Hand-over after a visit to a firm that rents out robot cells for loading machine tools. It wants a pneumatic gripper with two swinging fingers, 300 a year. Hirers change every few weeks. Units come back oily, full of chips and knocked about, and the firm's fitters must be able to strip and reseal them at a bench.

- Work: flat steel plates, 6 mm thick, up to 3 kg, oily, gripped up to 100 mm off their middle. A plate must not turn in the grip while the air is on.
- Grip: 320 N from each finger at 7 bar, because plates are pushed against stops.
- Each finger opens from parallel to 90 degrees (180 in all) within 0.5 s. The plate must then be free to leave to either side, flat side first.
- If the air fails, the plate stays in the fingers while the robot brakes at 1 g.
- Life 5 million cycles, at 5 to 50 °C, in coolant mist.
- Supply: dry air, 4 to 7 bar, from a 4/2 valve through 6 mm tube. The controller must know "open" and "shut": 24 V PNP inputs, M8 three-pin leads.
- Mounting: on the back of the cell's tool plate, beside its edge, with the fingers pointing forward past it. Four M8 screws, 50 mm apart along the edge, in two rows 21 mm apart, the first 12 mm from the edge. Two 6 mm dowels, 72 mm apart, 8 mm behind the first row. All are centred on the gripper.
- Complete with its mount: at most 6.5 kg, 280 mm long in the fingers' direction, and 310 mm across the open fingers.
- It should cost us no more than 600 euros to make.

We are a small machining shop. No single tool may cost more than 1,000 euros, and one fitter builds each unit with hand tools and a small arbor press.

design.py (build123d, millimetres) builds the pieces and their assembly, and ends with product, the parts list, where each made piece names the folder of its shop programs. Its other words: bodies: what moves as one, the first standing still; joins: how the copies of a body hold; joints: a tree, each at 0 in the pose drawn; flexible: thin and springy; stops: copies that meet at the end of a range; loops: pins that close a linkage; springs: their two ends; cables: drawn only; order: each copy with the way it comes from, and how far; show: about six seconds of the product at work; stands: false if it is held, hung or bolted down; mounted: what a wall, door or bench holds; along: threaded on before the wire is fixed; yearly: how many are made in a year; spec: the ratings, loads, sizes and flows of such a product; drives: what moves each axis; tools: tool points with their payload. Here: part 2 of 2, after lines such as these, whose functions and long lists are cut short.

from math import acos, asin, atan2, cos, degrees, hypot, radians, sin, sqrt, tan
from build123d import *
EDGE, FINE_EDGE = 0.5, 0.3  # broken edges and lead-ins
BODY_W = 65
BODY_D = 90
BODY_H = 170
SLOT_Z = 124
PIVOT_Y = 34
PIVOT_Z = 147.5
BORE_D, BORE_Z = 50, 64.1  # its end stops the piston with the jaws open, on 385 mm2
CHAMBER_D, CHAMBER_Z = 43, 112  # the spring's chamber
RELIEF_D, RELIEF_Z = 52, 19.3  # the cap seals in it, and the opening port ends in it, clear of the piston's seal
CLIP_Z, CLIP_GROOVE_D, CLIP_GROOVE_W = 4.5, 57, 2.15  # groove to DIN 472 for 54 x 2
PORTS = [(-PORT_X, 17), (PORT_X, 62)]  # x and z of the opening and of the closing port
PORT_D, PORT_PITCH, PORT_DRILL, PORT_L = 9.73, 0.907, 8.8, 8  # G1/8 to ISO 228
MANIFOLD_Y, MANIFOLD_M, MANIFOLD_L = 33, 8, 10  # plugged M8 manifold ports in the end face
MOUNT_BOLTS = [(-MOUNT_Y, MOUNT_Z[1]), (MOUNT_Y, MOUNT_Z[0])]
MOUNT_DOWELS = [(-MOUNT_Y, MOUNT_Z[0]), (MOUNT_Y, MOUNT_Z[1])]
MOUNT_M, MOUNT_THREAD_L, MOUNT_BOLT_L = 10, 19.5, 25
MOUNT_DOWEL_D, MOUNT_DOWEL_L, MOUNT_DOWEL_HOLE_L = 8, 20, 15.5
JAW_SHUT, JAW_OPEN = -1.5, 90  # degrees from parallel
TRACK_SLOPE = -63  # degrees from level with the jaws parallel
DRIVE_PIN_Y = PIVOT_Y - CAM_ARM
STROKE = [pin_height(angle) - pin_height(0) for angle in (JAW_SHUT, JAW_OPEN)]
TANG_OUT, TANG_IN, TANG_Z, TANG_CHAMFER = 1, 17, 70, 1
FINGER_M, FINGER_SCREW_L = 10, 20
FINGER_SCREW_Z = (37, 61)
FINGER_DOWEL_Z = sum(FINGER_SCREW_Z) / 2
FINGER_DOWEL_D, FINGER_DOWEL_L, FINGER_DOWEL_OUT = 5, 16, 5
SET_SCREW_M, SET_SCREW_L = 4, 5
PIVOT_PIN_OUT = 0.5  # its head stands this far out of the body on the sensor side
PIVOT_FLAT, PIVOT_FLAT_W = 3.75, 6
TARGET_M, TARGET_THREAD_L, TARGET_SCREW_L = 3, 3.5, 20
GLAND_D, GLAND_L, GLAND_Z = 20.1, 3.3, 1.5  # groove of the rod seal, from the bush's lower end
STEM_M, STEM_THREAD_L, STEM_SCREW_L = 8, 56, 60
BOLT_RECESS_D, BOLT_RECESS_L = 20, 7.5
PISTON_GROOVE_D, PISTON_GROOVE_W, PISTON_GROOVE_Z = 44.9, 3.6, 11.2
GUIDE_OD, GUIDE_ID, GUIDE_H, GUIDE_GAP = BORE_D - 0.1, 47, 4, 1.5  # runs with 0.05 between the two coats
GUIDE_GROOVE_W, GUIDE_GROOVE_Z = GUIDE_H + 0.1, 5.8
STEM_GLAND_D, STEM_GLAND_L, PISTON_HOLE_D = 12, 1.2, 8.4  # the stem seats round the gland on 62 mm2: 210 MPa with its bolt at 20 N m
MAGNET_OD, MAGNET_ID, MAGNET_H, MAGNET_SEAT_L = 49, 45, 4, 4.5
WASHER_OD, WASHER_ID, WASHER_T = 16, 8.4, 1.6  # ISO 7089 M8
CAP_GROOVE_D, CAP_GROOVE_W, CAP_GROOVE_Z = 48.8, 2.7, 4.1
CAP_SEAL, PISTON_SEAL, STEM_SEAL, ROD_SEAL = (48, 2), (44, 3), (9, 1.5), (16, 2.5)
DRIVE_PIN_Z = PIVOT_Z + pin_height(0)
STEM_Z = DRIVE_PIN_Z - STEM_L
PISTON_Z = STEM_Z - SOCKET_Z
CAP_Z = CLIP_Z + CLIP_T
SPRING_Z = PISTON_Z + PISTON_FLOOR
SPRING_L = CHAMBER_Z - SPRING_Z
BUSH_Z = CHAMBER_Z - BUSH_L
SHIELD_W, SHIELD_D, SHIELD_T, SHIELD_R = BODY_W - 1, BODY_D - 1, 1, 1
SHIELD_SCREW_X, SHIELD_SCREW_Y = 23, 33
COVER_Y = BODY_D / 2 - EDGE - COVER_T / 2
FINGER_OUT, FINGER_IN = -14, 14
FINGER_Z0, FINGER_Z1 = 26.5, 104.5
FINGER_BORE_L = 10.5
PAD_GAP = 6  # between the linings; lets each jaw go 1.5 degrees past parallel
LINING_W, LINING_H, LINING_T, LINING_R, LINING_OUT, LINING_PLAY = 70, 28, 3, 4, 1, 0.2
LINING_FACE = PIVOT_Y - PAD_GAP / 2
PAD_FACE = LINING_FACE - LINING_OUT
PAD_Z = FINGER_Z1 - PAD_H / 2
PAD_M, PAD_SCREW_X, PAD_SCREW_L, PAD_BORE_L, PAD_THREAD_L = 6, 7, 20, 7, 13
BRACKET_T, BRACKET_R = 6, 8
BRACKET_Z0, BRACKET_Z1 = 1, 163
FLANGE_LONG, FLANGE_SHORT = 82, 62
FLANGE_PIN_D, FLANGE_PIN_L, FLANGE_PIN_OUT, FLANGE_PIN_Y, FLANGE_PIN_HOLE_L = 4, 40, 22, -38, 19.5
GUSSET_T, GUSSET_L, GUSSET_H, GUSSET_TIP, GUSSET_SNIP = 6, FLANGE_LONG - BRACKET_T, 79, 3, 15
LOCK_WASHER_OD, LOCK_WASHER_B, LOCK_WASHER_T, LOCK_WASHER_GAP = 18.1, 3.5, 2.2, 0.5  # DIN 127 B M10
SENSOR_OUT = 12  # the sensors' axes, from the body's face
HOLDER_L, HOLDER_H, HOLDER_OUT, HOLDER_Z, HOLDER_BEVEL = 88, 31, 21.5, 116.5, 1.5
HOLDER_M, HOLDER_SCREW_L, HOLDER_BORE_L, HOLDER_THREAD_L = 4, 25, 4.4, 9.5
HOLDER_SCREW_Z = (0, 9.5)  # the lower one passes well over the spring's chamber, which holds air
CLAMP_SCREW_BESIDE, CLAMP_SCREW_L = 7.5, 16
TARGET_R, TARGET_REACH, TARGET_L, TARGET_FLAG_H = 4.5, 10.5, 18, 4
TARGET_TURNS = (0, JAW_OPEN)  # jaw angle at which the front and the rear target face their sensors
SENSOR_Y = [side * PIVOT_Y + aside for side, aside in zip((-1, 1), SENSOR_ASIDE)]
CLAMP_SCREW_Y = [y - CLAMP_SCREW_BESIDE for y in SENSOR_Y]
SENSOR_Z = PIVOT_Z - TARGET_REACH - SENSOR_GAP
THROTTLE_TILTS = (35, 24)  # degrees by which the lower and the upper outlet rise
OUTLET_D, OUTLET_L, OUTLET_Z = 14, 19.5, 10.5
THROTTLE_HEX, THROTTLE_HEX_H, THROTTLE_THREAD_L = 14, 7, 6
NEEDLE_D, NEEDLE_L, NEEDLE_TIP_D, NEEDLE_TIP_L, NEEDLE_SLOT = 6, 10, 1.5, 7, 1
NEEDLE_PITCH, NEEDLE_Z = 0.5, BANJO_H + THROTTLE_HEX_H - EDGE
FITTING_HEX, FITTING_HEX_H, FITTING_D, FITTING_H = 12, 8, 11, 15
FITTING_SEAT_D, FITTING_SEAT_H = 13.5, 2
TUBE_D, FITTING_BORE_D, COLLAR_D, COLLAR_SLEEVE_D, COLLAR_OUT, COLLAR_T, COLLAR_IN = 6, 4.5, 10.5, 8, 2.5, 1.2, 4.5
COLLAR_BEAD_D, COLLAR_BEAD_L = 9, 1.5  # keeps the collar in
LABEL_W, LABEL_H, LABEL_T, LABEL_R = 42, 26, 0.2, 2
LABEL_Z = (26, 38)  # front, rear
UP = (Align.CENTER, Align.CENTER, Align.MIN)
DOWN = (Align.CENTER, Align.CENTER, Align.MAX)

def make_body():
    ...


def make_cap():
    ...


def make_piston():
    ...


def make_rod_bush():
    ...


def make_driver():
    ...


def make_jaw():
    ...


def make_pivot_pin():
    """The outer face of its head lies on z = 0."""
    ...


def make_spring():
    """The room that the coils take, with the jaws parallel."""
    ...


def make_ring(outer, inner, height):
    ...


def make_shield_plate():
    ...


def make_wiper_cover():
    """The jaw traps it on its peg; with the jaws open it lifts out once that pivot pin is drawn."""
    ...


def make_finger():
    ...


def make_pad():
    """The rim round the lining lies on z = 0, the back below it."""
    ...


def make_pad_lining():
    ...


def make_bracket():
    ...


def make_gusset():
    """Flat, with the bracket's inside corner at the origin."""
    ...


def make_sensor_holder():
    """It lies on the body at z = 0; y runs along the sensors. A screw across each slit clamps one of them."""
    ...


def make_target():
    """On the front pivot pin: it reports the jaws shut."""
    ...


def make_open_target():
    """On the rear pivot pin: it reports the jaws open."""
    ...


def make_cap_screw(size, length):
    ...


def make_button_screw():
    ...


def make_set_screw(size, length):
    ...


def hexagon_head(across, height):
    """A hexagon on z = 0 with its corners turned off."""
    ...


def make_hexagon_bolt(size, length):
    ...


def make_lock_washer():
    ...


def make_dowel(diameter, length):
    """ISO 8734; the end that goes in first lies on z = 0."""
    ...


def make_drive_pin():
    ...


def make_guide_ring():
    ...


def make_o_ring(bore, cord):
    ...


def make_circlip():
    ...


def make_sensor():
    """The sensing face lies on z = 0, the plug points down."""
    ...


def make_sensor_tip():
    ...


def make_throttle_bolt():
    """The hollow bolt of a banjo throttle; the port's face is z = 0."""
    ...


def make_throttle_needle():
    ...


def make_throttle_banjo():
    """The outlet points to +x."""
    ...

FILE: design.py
def make_fitting():
    """Push-in fitting G1/8; the round seat under its hexagon lies on z = 0."""
    with BuildPart() as fitting:
        Cylinder(FITTING_D / 2, FITTING_H, align=UP)
        Cylinder(PORT_D / 2, THROTTLE_THREAD_L, align=DOWN)
        rims = fitting.edges().sort_by(Axis.Z)
        chamfer([rims[0], rims[-1]], EDGE)
        Cylinder(FITTING_SEAT_D / 2, FITTING_SEAT_H, align=UP)
        chamfer(fitting.edges().filter_by(GeomType.CIRCLE).group_by(SortBy.RADIUS)[-1], FINE_EDGE)
        with Locations((0, 0, FITTING_SEAT_H)):
            add(hexagon_head(FITTING_HEX, FITTING_HEX_H))
        with Locations((0, 0, FITTING_H)):
            CounterBoreHole(FITTING_BORE_D / 2, TUBE_D / 2 + 0.1, FITTING_H - 1)
            Hole(COLLAR_SLEEVE_D / 2, COLLAR_IN)
        with Locations((0, 0, FITTING_H - COLLAR_IN)):
            Cylinder(COLLAR_BEAD_D / 2, COLLAR_BEAD_L, align=UP, mode=Mode.SUBTRACT)
    return fitting.part


def make_fitting_collar():
    with BuildPart() as collar:
        with Locations((0, 0, FITTING_H - COLLAR_IN)):
            Cylinder(COLLAR_BEAD_D / 2, COLLAR_BEAD_L, align=UP)
        with Locations((0, 0, FITTING_H + COLLAR_OUT)):
            Cylinder(COLLAR_D / 2, COLLAR_T, align=DOWN)
            chamfer(collar.edges().sort_by(Axis.Z)[-1], FINE_EDGE)
            Cylinder(COLLAR_SLEEVE_D / 2, COLLAR_OUT + COLLAR_IN, align=DOWN)
            Hole(TUBE_D / 2 + 0.1)
    return collar.part


def make_label():
    with BuildPart() as label:
        with BuildSketch():
            RectangleRounded(LABEL_W, LABEL_H, LABEL_R)
        extrude(amount=LABEL_T)
    return label.part


# Places: each turns a part's own z to the way named
TO_RIGHT = Location(Plane.YZ)
TO_LEFT = Rot(0, 0, 180) * TO_RIGHT
TO_FRONT = Location(Plane.XZ)
TO_REAR = Rot(0, 0, 180) * TO_FRONT
TO_FLOOR = Rot(180, 0, 0)
SIDES = (Rot(0, 0, 0), Rot(0, 0, 180))  # front, rear
JAWS = [side * Pos(0, -PIVOT_Y, PIVOT_Z) for side in SIDES]
PIVOT_ENDS = [Pos(BODY_W / 2 + PIVOT_PIN_OUT, y, PIVOT_Z) * TO_RIGHT for y in (-PIVOT_Y, PIVOT_Y)]
HOLDER = Pos(BODY_W / 2, 0, HOLDER_Z) * TO_RIGHT
SENSORS = [Pos(BODY_W / 2 + SENSOR_OUT, y, SENSOR_Z) for y in SENSOR_Y]
THROTTLES = [Pos(x, BODY_D / 2, z) * TO_REAR * Rot(0, 0, tilt) for (x, z), tilt in zip(PORTS, THROTTLE_TILTS)]
OUTLETS = [throttle * Pos(OUTLET_L, 0, OUTLET_Z) * TO_RIGHT for throttle in THROTTLES]
BRACKET_X = -BODY_W / 2 - BRACKET_T

if __name__ == "__main__":
    jaw, pivot_pin, finger, pad, lining = make_jaw(), make_pivot_pin(), make_finger(), make_pad(), make_pad_lining()
    cover, label, sensor, sensor_tip = make_wiper_cover(), make_label(), make_sensor(), make_sensor_tip()
    drive_pin, finger_dowel = make_drive_pin(), make_dowel(FINGER_DOWEL_D, FINGER_DOWEL_L)
    mount_dowel, mount_bolt, lock_washer = make_dowel(MOUNT_DOWEL_D, MOUNT_DOWEL_L), make_hexagon_bolt(MOUNT_M, MOUNT_BOLT_L), make_lock_washer()
    finger_screw, pad_screw = make_cap_screw(FINGER_M, FINGER_SCREW_L), make_cap_screw(PAD_M, PAD_SCREW_L)
    holder_screw, clamp_screw = make_cap_screw(HOLDER_M, HOLDER_SCREW_L), make_cap_screw(HOLDER_M, CLAMP_SCREW_L)
    target_screw = make_cap_screw(TARGET_M, TARGET_SCREW_L)
    set_screw, port_plug, shield_screw = make_set_screw(SET_SCREW_M, SET_SCREW_L), make_set_screw(MANIFOLD_M, MANIFOLD_M), make_button_screw()
    throttle_bolt, needle, banjo = make_throttle_bolt(), make_throttle_needle(), make_throttle_banjo()
    fitting, collar = make_fitting(), make_fitting_collar()
    assembly = Compound(children=[
        Pos(0, 0, 0) * make_body(),  # Body-1
        Pos(0, 0, CAP_Z) * make_cap(),  # Cap-1
        Pos(0, 0, CAP_Z + CAP_GROOVE_Z + CAP_GROOVE_W / 2) * make_o_ring(*CAP_SEAL),  # Cap seal-1
        Pos(0, 0, CLIP_Z) * make_circlip(),  # Circlip-1
        Pos(0, 0, BUSH_Z) * make_rod_bush(),  # Rod bush-1
        Pos(0, 0, BUSH_Z + GLAND_Z + GLAND_L / 2) * make_o_ring(*ROD_SEAL),  # Rod seal-1
        Pos(0, 0, SPRING_Z) * make_spring(),  # Spring-1
        *[Pos(x, MANIFOLD_Y, EDGE) * TO_FLOOR * port_plug for x, _ in PORTS],  # Port plug
        Pos(0, 0, PISTON_Z) * make_piston(),  # Piston-1
        Pos(0, 0, PISTON_Z + PISTON_GROOVE_Z + PISTON_GROOVE_W / 2) * make_o_ring(*PISTON_SEAL),  # Piston seal-1
        Pos(0, 0, STEM_Z - STEM_GLAND_L / 2) * make_o_ring(*STEM_SEAL),  # Stem seal-1
        Pos(0, 0, PISTON_Z + GUIDE_GROOVE_Z + (GUIDE_GROOVE_W - GUIDE_H) / 2) * make_guide_ring(),  # Guide ring-1
        Pos(0, 0, PISTON_Z + MAGNET_SEAT_L - MAGNET_H) * make_ring(MAGNET_OD, MAGNET_ID, MAGNET_H),  # Magnet-1
        Pos(0, 0, PISTON_Z + BOLT_RECESS_L - WASHER_T) * make_ring(WASHER_OD, WASHER_ID, WASHER_T),  # Piston washer-1
        Pos(0, 0, PISTON_Z + BOLT_RECESS_L - WASHER_T) * TO_FLOOR * make_hexagon_bolt(STEM_M, STEM_SCREW_L),  # Piston screw-1
        Pos(0, 0, STEM_Z) * make_driver(),  # Driver-1
        *[Pos(0, y, DRIVE_PIN_Z) * TO_RIGHT * drive_pin for y in (-DRIVE_PIN_Y, DRIVE_PIN_Y)],  # Drive pin
        *[place * jaw for place in JAWS],  # Jaw
        *[end * Rot(0, 0, turn) * pivot_pin for end, turn in zip(PIVOT_ENDS, (-90, 90))],  # Pivot pin
        *[place * Pos(0, -PIVOT_FLAT - SET_SCREW_L, 0) * TO_FRONT * set_screw for place in JAWS],  # Set screw
        *[side * Pos(0, -COVER_Y, SLOT_Z) * cover for side in SIDES],  # Wiper cover
        Pos(0, 0, BODY_H) * make_shield_plate(),  # Shield plate-1
        *[Pos(i * SHIELD_SCREW_X, j * SHIELD_SCREW_Y, BODY_H + SHIELD_T) * shield_screw for j in (-1, 1) for i in (-1, 1)],  # Shield screw
        *[place * Pos(0, TANG_OUT - FINGER_DOWEL_OUT + FINGER_DOWEL_L, FINGER_DOWEL_Z) * TO_FRONT * finger_dowel for place in JAWS],  # Finger dowel
        *[place * finger for place in JAWS],  # Finger
        *[place * Pos(0, FINGER_OUT + FINGER_BORE_L, z) * TO_FRONT * finger_screw for place in JAWS for z in FINGER_SCREW_Z],  # Finger screw
        *[place * Pos(0, PAD_FACE, PAD_Z) * TO_REAR * pad for place in JAWS],  # Pad
        *[place * Pos(0, LINING_FACE - LINING_T, PAD_Z) * TO_REAR * lining for place in JAWS],  # Pad lining
        *[place * Pos(x, PAD_FACE - PAD_BORE_L, PAD_Z) * TO_REAR * pad_screw for place in JAWS for x in (-PAD_SCREW_X, PAD_SCREW_X)],  # Pad screw
        PIVOT_ENDS[0] * Rot(0, 0, TARGET_TURNS[0]) * make_target(),  # Target-1
        PIVOT_ENDS[1] * Rot(0, 0, TARGET_TURNS[1]) * make_open_target(),  # Open target-1
        *[end * Pos(0, 0, TARGET_L) * target_screw for end in PIVOT_ENDS],  # Target screw
        HOLDER * make_sensor_holder(),  # Sensor holder-1
        *[HOLDER * Pos(0, z, HOLDER_OUT - HOLDER_BORE_L) * holder_screw for z in HOLDER_SCREW_Z],  # Holder screw
        *[HOLDER * Pos(y, 0, HOLDER_OUT - HOLDER_BORE_L) * clamp_screw for y in CLAMP_SCREW_Y],  # Clamp screw
        *[place * sensor for place in SENSORS],  # Sensor
        *[place * sensor_tip for place in SENSORS],  # Sensor tip
        *[place * throttle_bolt for place in THROTTLES],  # Throttle bolt
        *[place * Rot(0, 0, turn) * needle for place, turn in zip(THROTTLES, (0, -55))],  # Throttle needle
        *[place * banjo for place in THROTTLES],  # Throttle banjo
        *[place * fitting for place in OUTLETS],  # Fitting
        *[place * collar for place in OUTLETS],  # Fitting collar
        *[side * Pos(0, -BODY_D / 2, z) * TO_FRONT * label for side, z in zip(SIDES, LABEL_Z)],  # Label
        Pos(-BODY_W / 2, 0, 0) * make_bracket(),  # Bracket-1
        Pos(BRACKET_X, GUSSET_T / 2, BRACKET_Z1 - BRACKET_T) * TO_FRONT * make_gusset(),  # Gusset-1
        Pos(-BODY_W / 2 - FLANGE_SHORT - FLANGE_PIN_OUT + FLANGE_PIN_L, FLANGE_PIN_Y, BRACKET_Z1 - BRACKET_T / 2) * TO_LEFT * make_dowel(FLANGE_PIN_D, FLANGE_PIN_L),  # Flange pin-1
        *[Pos(BRACKET_X + MOUNT_DOWEL_L, y, z) * TO_LEFT * mount_dowel for y, z in MOUNT_DOWELS],  # Mount dowel
        *[Pos(BRACKET_X, y, z) * TO_LEFT * lock_washer for y, z in MOUNT_BOLTS],  # Lock washer
        *[Pos(BRACKET_X - LOCK_WASHER_T, y, z) * TO_LEFT * Rot(0, 0, 15) * mount_bolt for y, z in MOUNT_BOLTS],  # Mount bolt
    ])


def copies(name, *numbers):
    return [f"{name}-{number}" for number in numbers]


def jaw_copies(n):
    single = ("Jaw", "Pivot pin", "Set screw", "Finger dowel", "Finger", "Pad", "Pad lining", "Target screw")
    return [f"{name}-{n}" for name in single] + copies("Finger screw", 2 * n - 1, 2 * n) + copies("Pad screw", 2 * n - 1, 2 * n)


def put(names, way, travel):
    return {"put": names, "from": list(way), "travel": travel}


def outlet_way(n):
    tilt = radians(THROTTLE_TILTS[n - 1])
    return [-cos(tilt), 0, sin(tilt)]


def mouth(n):
    return list((OUTLETS[n - 1] * Pos(0, 0, FITTING_H)).position)


ABOVE, BELOW, RIGHT, LEFT, FRONT, REAR = (0, 0, 1), (0, 0, -1), (1, 0, 0), (-1, 0, 0), (0, -1, 0), (0, 1, 0)
OUTWARD, INWARD = {1: FRONT, 2: REAR}, {1: REAR, 2: FRONT}
SENSOR = "inductive proximity sensor M8 x 54, PNP, 24 V, 2 mm range, with M8 3-pin plug"
THROTTLE = "banjo flow control valve G1/8, meter-out, screwdriver set, 10 bar"
FITTING = "push-in pneumatic fitting G1/8, 6 mm tube, straight, all metal, 10 bar"
DOWEL = {"material": "hardened steel, 60 HRC", "finish": "ground steel"}
G_THREAD = {"d": PORT_D, "pitch": PORT_PITCH}
NEEDLE_THREAD = {"d": NEEDLE_D, "pitch": NEEDLE_PITCH, "from": [0, 0, NEEDLE_Z], "to": [0, 0, NEEDLE_Z - NEEDLE_L]}
AIR_BAR, GRIP_NEWTONS, PAYLOAD_KG = 7, 320, 3

product = {
    "name": "180 degree pneumatic angular gripper, size 50, with closing spring",
    "yearly": 300,
    "pieces": {
        "Body": {"folder": "body", "material": "aluminium 6061-T6", "finish": "#7d6c5b anodised aluminium"},
        "Cap": {"folder": "cap", "material": "aluminium 6061-T6", "finish": "anodised aluminium"},
        "Piston": {"folder": "piston", "material": "aluminium 7075-T6", "finish": "anodised aluminium"},
        "Driver": {"folder": "driver", "material": "stainless steel 420", "finish": "stainless steel"},
        "Jaw": {"folder": "jaw", "material": "case-hardening steel 16MnCr5", "finish": "#77726f steel"},
        "Pivot pin": {"folder": "pivot_pin", "material": "case-hardening steel 16MnCr5", "finish": "ground steel"},
        "Spring": {"folder": "spring", "material": "spring steel", "finish": "spring steel"},
        "Rod bush": {"folder": "rod_bush", "material": "phosphor bronze", "finish": "bronze"},
        "Shield plate": {"folder": "shield_plate", "material": "steel DC01", "finish": "blackened steel"},
        "Wiper cover": {"folder": "wiper_cover", "material": "acetal (POM)", "finish": "black plastic"},
        "Finger": {"folder": "finger", "material": "steel C45", "finish": "#6f6865 steel"},
        "Pad": {"folder": "pad", "material": "steel C45", "finish": "#665c5b steel"},
        "Pad lining": {"folder": "pad_lining", "material": "rubber NBR", "finish": "black rubber"},
        "Bracket": {"folder": "bracket", "material": "mild steel S235", "finish": "zinc steel"},
        "Gusset": {"folder": "gusset", "material": "mild steel S235", "finish": "zinc steel"},
        "Sensor holder": {"folder": "sensor_holder", "material": "aluminium 6061-T6", "finish": "#26242a anodised aluminium"},
        "Target": {"folder": "target", "material": "mild steel S235", "finish": "blackened steel"},
        "Open target": {"folder": "open_target", "material": "mild steel S235", "finish": "blackened steel"},
        "Cap seal": {"bought": "ORING 48x2", "material": "rubber NBR"},
        "Piston seal": {"bought": "ORING 44x3", "material": "rubber NBR"},
        "Stem seal": {"bought": "ORING 9x1.5", "material": "rubber NBR"},
        "Rod seal": {"bought": "ORING 16x2.5", "material": "rubber NBR"},
        "Guide ring": {"bought": "split piston guide ring 50 x 47 x 4, acetal", "material": "acetal (POM)", "finish": "white plastic", "grams": 1.3, "flexible": True},
        "Circlip": {"bought": "bore circlip DIN 472 54 x 2, groove 57 x 2.15", "material": "spring steel", "finish": "blackened spring steel", "grams": 9.5, "flexible": True},
        "Magnet": {"bought": "bonded ring magnet 49 x 45 x 4 for 50 bore cylinders", "material": "bonded neodymium", "finish": "dark grey plastic", "grams": 7},
        "Piston washer": {"bought": "ISO7089 M8"},
        "Piston screw": {"bought": "ISO4017 M8x60"},
        "Port plug": {"bought": "ISO4026 M8x8"},
        "Set screw": {"bought": "ISO4026 M4x5", "finish": "blackened steel"},
        "Shield screw": {"bought": "ISO7380 M4x8", "finish": "zinc steel"},
        "Finger screw": {"bought": "ISO4762 M10x20", "finish": "zinc steel"},
        "Pad screw": {"bought": "ISO4762 M6x20"},
        "Target screw": {"bought": "ISO4762 M3x20", "finish": "zinc steel"},
        "Holder screw": {"bought": "ISO4762 M4x25"},
        "Clamp screw": {"bought": "ISO4762 M4x16"},
        "Mount bolt": {"bought": "ISO4017 M10x25", "finish": "zinc steel"},
        "Lock washer": {"bought": "spring lock washer M10, DIN 127 B, 10.2 x 18.1 x 2.2", "material": "spring steel", "finish": "zinc steel", "grams": 2.6},
        "Drive pin": {"bought": "cylindrical bearing roller 8 x 18, 100Cr6, hardened and ground", "grams": 7.1, **DOWEL},
        "Mount dowel": {"bought": "hardened dowel pin 8 m6 x 20, steel, ISO 8734", "grams": 7.9, **DOWEL},
        "Finger dowel": {"bought": "hardened dowel pin 5 m6 x 16, steel, ISO 8734", "grams": 2.5, **DOWEL},
        "Flange pin": {"bought": "hardened dowel pin 4 m6 x 40, steel, ISO 8734", "grams": 3.9, **DOWEL, "finish": "#6f625e steel"},
        "Sensor": {"bought": SENSOR, "material": "stainless steel 303", "finish": "stainless steel", "grams": 9},
        "Sensor tip": {"bought": SENSOR, "material": "PBT", "finish": "#e2532d plastic", "grams": 0.2},
        "Throttle bolt": {"bought": THROTTLE, "material": "brass", "finish": "brass", "grams": 18,
                          "threads": [{"male": True, **G_THREAD, "from": [0, 0, 0], "to": [0, 0, -THROTTLE_THREAD_L]}, {"male": False, **NEEDLE_THREAD}]},
        "Throttle needle": {"bought": THROTTLE, "material": "brass", "finish": "nickel", "grams": 2.5, "threads": [{"male": True, **NEEDLE_THREAD}]},
        "Throttle banjo": {"bought": THROTTLE, "material": "brass", "finish": "chrome", "grams": 30,
                           "threads": [{"male": False, **G_THREAD, "from": [OUTLET_L, 0, OUTLET_Z], "to": [OUTLET_L - PORT_L, 0, OUTLET_Z]}]},
        "Fitting": {"bought": FITTING, "material": "brass", "finish": "chrome", "grams": 12,
                    "threads": [{"male": True, **G_THREAD, "from": [0, 0, 0], "to": [0, 0, -THROTTLE_THREAD_L]}]},
        "Fitting collar": {"bought": FITTING, "material": "brass", "finish": "chrome", "grams": 1.5},
        "Label": {"bought": "self-adhesive polyester label 42 x 26", "material": "PET", "finish": "white plastic", "grams": 0.3},
    },
    "bodies": {
        "frame": ["Body-1"],
        "piston": ["Piston-1", "Piston seal-1", "Stem seal-1", "Guide ring-1", "Magnet-1", "Piston washer-1", "Piston screw-1", "Driver-1", *copies("Drive pin", 1, 2)],
        "front jaw": [*jaw_copies(1), "Target-1"],
        "rear jaw": [*jaw_copies(2), "Open target-1"],
    },
    "joins": [
        ["Gusset-1", "Bracket-1", "weld"],  # MAG fillets on both sides; their beads aren't drawn
        ["Flange pin-1", "Bracket-1", "press"],
        ["Magnet-1", "Piston-1", "glue"],
        ["Circlip-1", "Body-1", "snap"],
        ["Rod bush-1", "Body-1", "press"],  # with anaerobic sealant; the air presses it onto its shoulder
        *[[f"Pad lining-{n}", f"Pad-{n}", "glue"] for n in (1, 2)],
        *[[f"Finger dowel-{n}", f"Jaw-{n}", "press"] for n in (1, 2)],
        *[[f"Mount dowel-{n}", "Body-1", "press"] for n in (1, 2)],
        *[[f"Sensor-{n}", "Sensor holder-1", "clamp"] for n in (1, 2)],
        *[[f"Label-{n}", "Body-1", "glue"] for n in (1, 2)],
        # Anaerobic sealant on the plugs, and medium thread locker on the screws that move.
        *[[f"Port plug-{n}", "Body-1", "glue"] for n in (1, 2)],
        ["Piston screw-1", "Driver-1", "glue"],  # on its last turns only, so that it can be undone
        *[[f"Set screw-{n}", f"Jaw-{n}", "glue"] for n in (1, 2)],
        *[[f"Target screw-{n}", f"Pivot pin-{n}", "glue"] for n in (1, 2)],
        *[[f"Finger screw-{n}", f"Jaw-{(n + 1) // 2}", "glue"] for n in (1, 2, 3, 4)],
        *[[f"Pad screw-{n}", f"Finger-{(n + 1) // 2}", "glue"] for n in (1, 2, 3, 4)],
        # The screws of shield plate and sensor holder take low-strength locker, which holds nothing together and isn't listed
    ],
    "joints": [
        {"name": "piston", "type": "slide", "on": "frame", "moves": "piston", "at": [0, 0, STEM_Z], "axis": [0, 0, 1], "range": STROKE},
        {"name": "front jaw", "type": "hinge", "on": "frame", "moves": "front jaw", "at": [0, -PIVOT_Y, PIVOT_Z], "axis": [1, 0, 0], "range": [JAW_SHUT, JAW_OPEN]},
        {"name": "rear jaw", "type": "hinge", "on": "frame", "moves": "rear jaw", "at": [0, PIVOT_Y, PIVOT_Z], "axis": [-1, 0, 0], "range": [JAW_SHUT, JAW_OPEN]},
    ],
    "loops": [
        {"type": "slot", "between": [name, "piston"], "at": [0, -side * DRIVE_PIN_Y, DRIVE_PIN_Z], "axis": [1, 0, 0],
         "along": [0, side * cos(radians(TRACK_SLOPE)), sin(radians(TRACK_SLOPE))]}
        for name, side in (("front jaw", 1), ("rear jaw", -1))
    ],
    "stops": [
        {"joint": "piston", "at": STROKE[0], "between": ["Piston-1", "Cap-1"]},
        {"joint": "piston", "at": STROKE[1], "between": ["Piston-1", "Body-1"]},
    ],
    "springs": [{"copy": "Spring-1", "from": ["piston", [0, 0, SPRING_Z]], "to": ["frame", [0, 0, SPRING_Z + SPRING_L]]}],
    # These are the opening forces at 6 and 7 bar; closing, the stem cuts them to 1060 and 1230 N and the spring adds its own
    "drives": [{"joint": "piston", "by": ["Body-1", "Piston-1"], "rated": 1180, "peak": 1370, "speed": 75}],
    # The work is held between both linings and listed on one
    "tools": [{"on": "Pad lining-1", "at": [0, -PAD_GAP / 2, PIVOT_Z + PAD_Z], "payload_kg": PAYLOAD_KG}],
    # Air: 4 to 7 bar from the cell's 4/2 valve, by 6 mm tubes to the two fittings. The lower port opens the jaws, the upper one shuts them.
    # Sensors: 24 V, 10 mA each, from the cell's controller, which reads their PNP outputs; its leads end at the two M8 plugs.
    # They report shut under 4 degrees, with or without work, and open over 83; each is slid in its clamp to set this.
    # Stop: the cell's stop button cuts the valve's coil and vents the supply. The valve falls back to shut, so the returning air fills the
    # closing side first, and the first opening runs against its throttle like any other: 0.07 J at the piston's stop.
    # Vented, the spring alone keeps 314 / 2 x 50.6 / 88 = 90 N on each lining. At friction 0.4 (oily; 0.8 dry) that holds 72 N, or 3 kg
    # while the robot brakes at 1.4 g. The linings then bear 1.5 N m about their middle, and 5 N m at 7 bar.
    # Closing jaws pinch, so the gripper works behind the cell's guard. It has no wiring of its own.
    "cables": [],
    # Grease: lithium grease with PTFE, NLGI 2, on tracks, drive pins, pivot pins, the jaws' sides, stem, bore and seals. The tracks
    # are greased again every million cycles, with the shield plate off.
    "order": [
        {"group": "bracket", "steps": [
            {"put": ["Bracket-1"]},
            put(["Gusset-1"], LEFT, 90),
            put(["Flange pin-1"], LEFT, 25)]},
        {"group": "cam drive", "steps": [
            {"put": ["Driver-1"]},
            *[put([f"Jaw-{n}"], OUTWARD[n], 40) for n in (1, 2)],
            put(copies("Drive pin", 1, 2), RIGHT, 25),  # greased; they may lie anywhere within the jaws' width
            *[put([f"Finger dowel-{n}"], OUTWARD[n], 20) for n in (1, 2)]]},
        {"group": "piston", "steps": [
            {"put": ["Piston-1"]},
            put(["Piston seal-1"], ABOVE, 12),
            put(["Guide ring-1"], BELOW, 12),
            put(["Magnet-1"], BELOW, 10),
            put(["Stem seal-1"], ABOVE, 15)]},
        {"group": "rod bush", "steps": [
            {"put": ["Rod bush-1"]},
            put(["Rod seal-1"], BELOW, 10)]},
        {"group": "cap", "steps": [
            {"put": ["Cap-1"]},
            put(["Cap seal-1"], ABOVE, 15)]},
        *[{"group": f"finger {n}", "steps": [
            {"put": [f"Finger-{n}"]},
            put([f"Pad-{n}"], INWARD[n], 15),
            put(copies("Pad screw", 2 * n - 1, 2 * n), INWARD[n], 35),
            put([f"Pad lining-{n}"], INWARD[n], 10)]} for n in (1, 2)],
        {"group": "piston screw", "steps": [
            {"put": ["Piston screw-1"]},
            put(["Piston washer-1"], ABOVE, 65)]},
        *[{"group": f"mount bolt {n}", "steps": [
            {"put": [f"Mount bolt-{n}"]},
            put([f"Lock washer-{n}"], RIGHT, 30)]} for n in (1, 2)],
        {"put": ["Body-1"]},
        put(copies("Port plug", 1, 2), BELOW, 10),
        put(copies("Mount dowel", 1, 2), LEFT, 20),
        put(["@rod bush"], BELOW, 125),
        put(copies("Wiper cover", 1, 2), ABOVE, 55),
        put(["@cam drive"], ABOVE, 150),  # held by both tangs; the driver hangs at the ends of the tracks
        put(copies("Pivot pin", 1, 2), RIGHT, 70),  # up to their heads
        *[put([f"Set screw-{n}"], OUTWARD[n], 12) for n in (1, 2)],
        put(["Spring-1"], BELOW, 115),
        put(["@piston"], BELOW, 60),  # laid on the free spring
        put(["@piston screw"], BELOW, 90),  # draws the piston home
        put(["@cap"], BELOW, 25),
        put(["Circlip-1"], BELOW, 10),
        put(["Shield plate-1"], ABOVE, 55),
        put(copies("Shield screw", 1, 2, 3, 4), ABOVE, 15),
        *[step for n in (1, 2) for step in (
            {"put": [f"@finger {n}"], "path": [[0, OUTWARD[n][1] * 40, 0]]},
            put(copies("Finger screw", 2 * n - 1, 2 * n), OUTWARD[n], 35))],
        put(["Target-1", "Open target-1"], RIGHT, 10),
        put(copies("Target screw", 1, 2), RIGHT, 30),
        put(["Sensor holder-1"], RIGHT, 25),
        put(copies("Holder screw", 1, 2), RIGHT, 25),
        *[put([f"Sensor-{n}", f"Sensor tip-{n}"], BELOW, 40) for n in (1, 2)],
        put(copies("Clamp screw", 1, 2), RIGHT, 25),
        *[put([f"Label-{n}"], OUTWARD[n], 10) for n in (1, 2)],
        *[step for n in (1, 2) for step in (
            put([f"Throttle banjo-{n}", f"Throttle bolt-{n}", f"Throttle needle-{n}"], REAR, 15),
            put([f"Fitting-{n}", f"Fitting collar-{n}"], outlet_way(n), 12))],
        put(["@bracket"], LEFT, 20),
        *[put([f"@mount bolt {n}"], LEFT, 30) for n in (1, 2)],
    ],
    "show": [
        {"move": {"piston": STROKE[1]}, "seconds": 1.5},
        {"move": {"piston": 0}, "seconds": 1.5},
        {"move": {"piston": STROKE[1]}, "seconds": 1.2},
        {"move": {"piston": STROKE[0]}, "seconds": 1.3},
        {"move": {"piston": 0}, "seconds": 0.5},
    ],
    "stands": False,
    "mounted": ["Bracket-1"],
    "spec": {
        "size": [None, None, PIVOT_Z + FINGER_Z1],
        "grams": 5700,  # an estimate of 2.8 kg for the bare gripper, plus 2.9 kg of fingers, bracket, sensor kit and throttles as drawn
        # Closing at 7 bar with the spring, each jaw gives this torque at the parallel position only; in mid swing it gives about 10 N m
        "work": [{"drive": "piston", "by": "fluid", "out": "front jaw", "travel": -JAW_OPEN, "newtons": GRIP_NEWTONS * PAD_Z, "rated": 1230}],
        "mates": [["Body-1", "G1/8"]],
        "loads": [
            {"in": "Body-1", "bar": AIR_BAR},
            *[{"on": f"Pad-{n}", "newtons": GRIP_NEWTONS, "way": list(OUTWARD[n]), "at": [0, OUTWARD[n][1] * (PAD_GAP / 2 + LINING_T), PIVOT_Z + PAD_Z]} for n in (1, 2)],
        ],
        "flows": [
            {"of": "air", "bar": AIR_BAR, "in": mouth(1), "out": [0, -(RELIEF_D + MAGNET_OD) / 4, PORTS[0][1]], "bore": 2},
            {"of": "air", "bar": AIR_BAR, "in": mouth(2), "out": [0, -(BORE_D + CHAMBER_D) / 4, PORTS[1][1]], "bore": 2},
        ],
    },
}
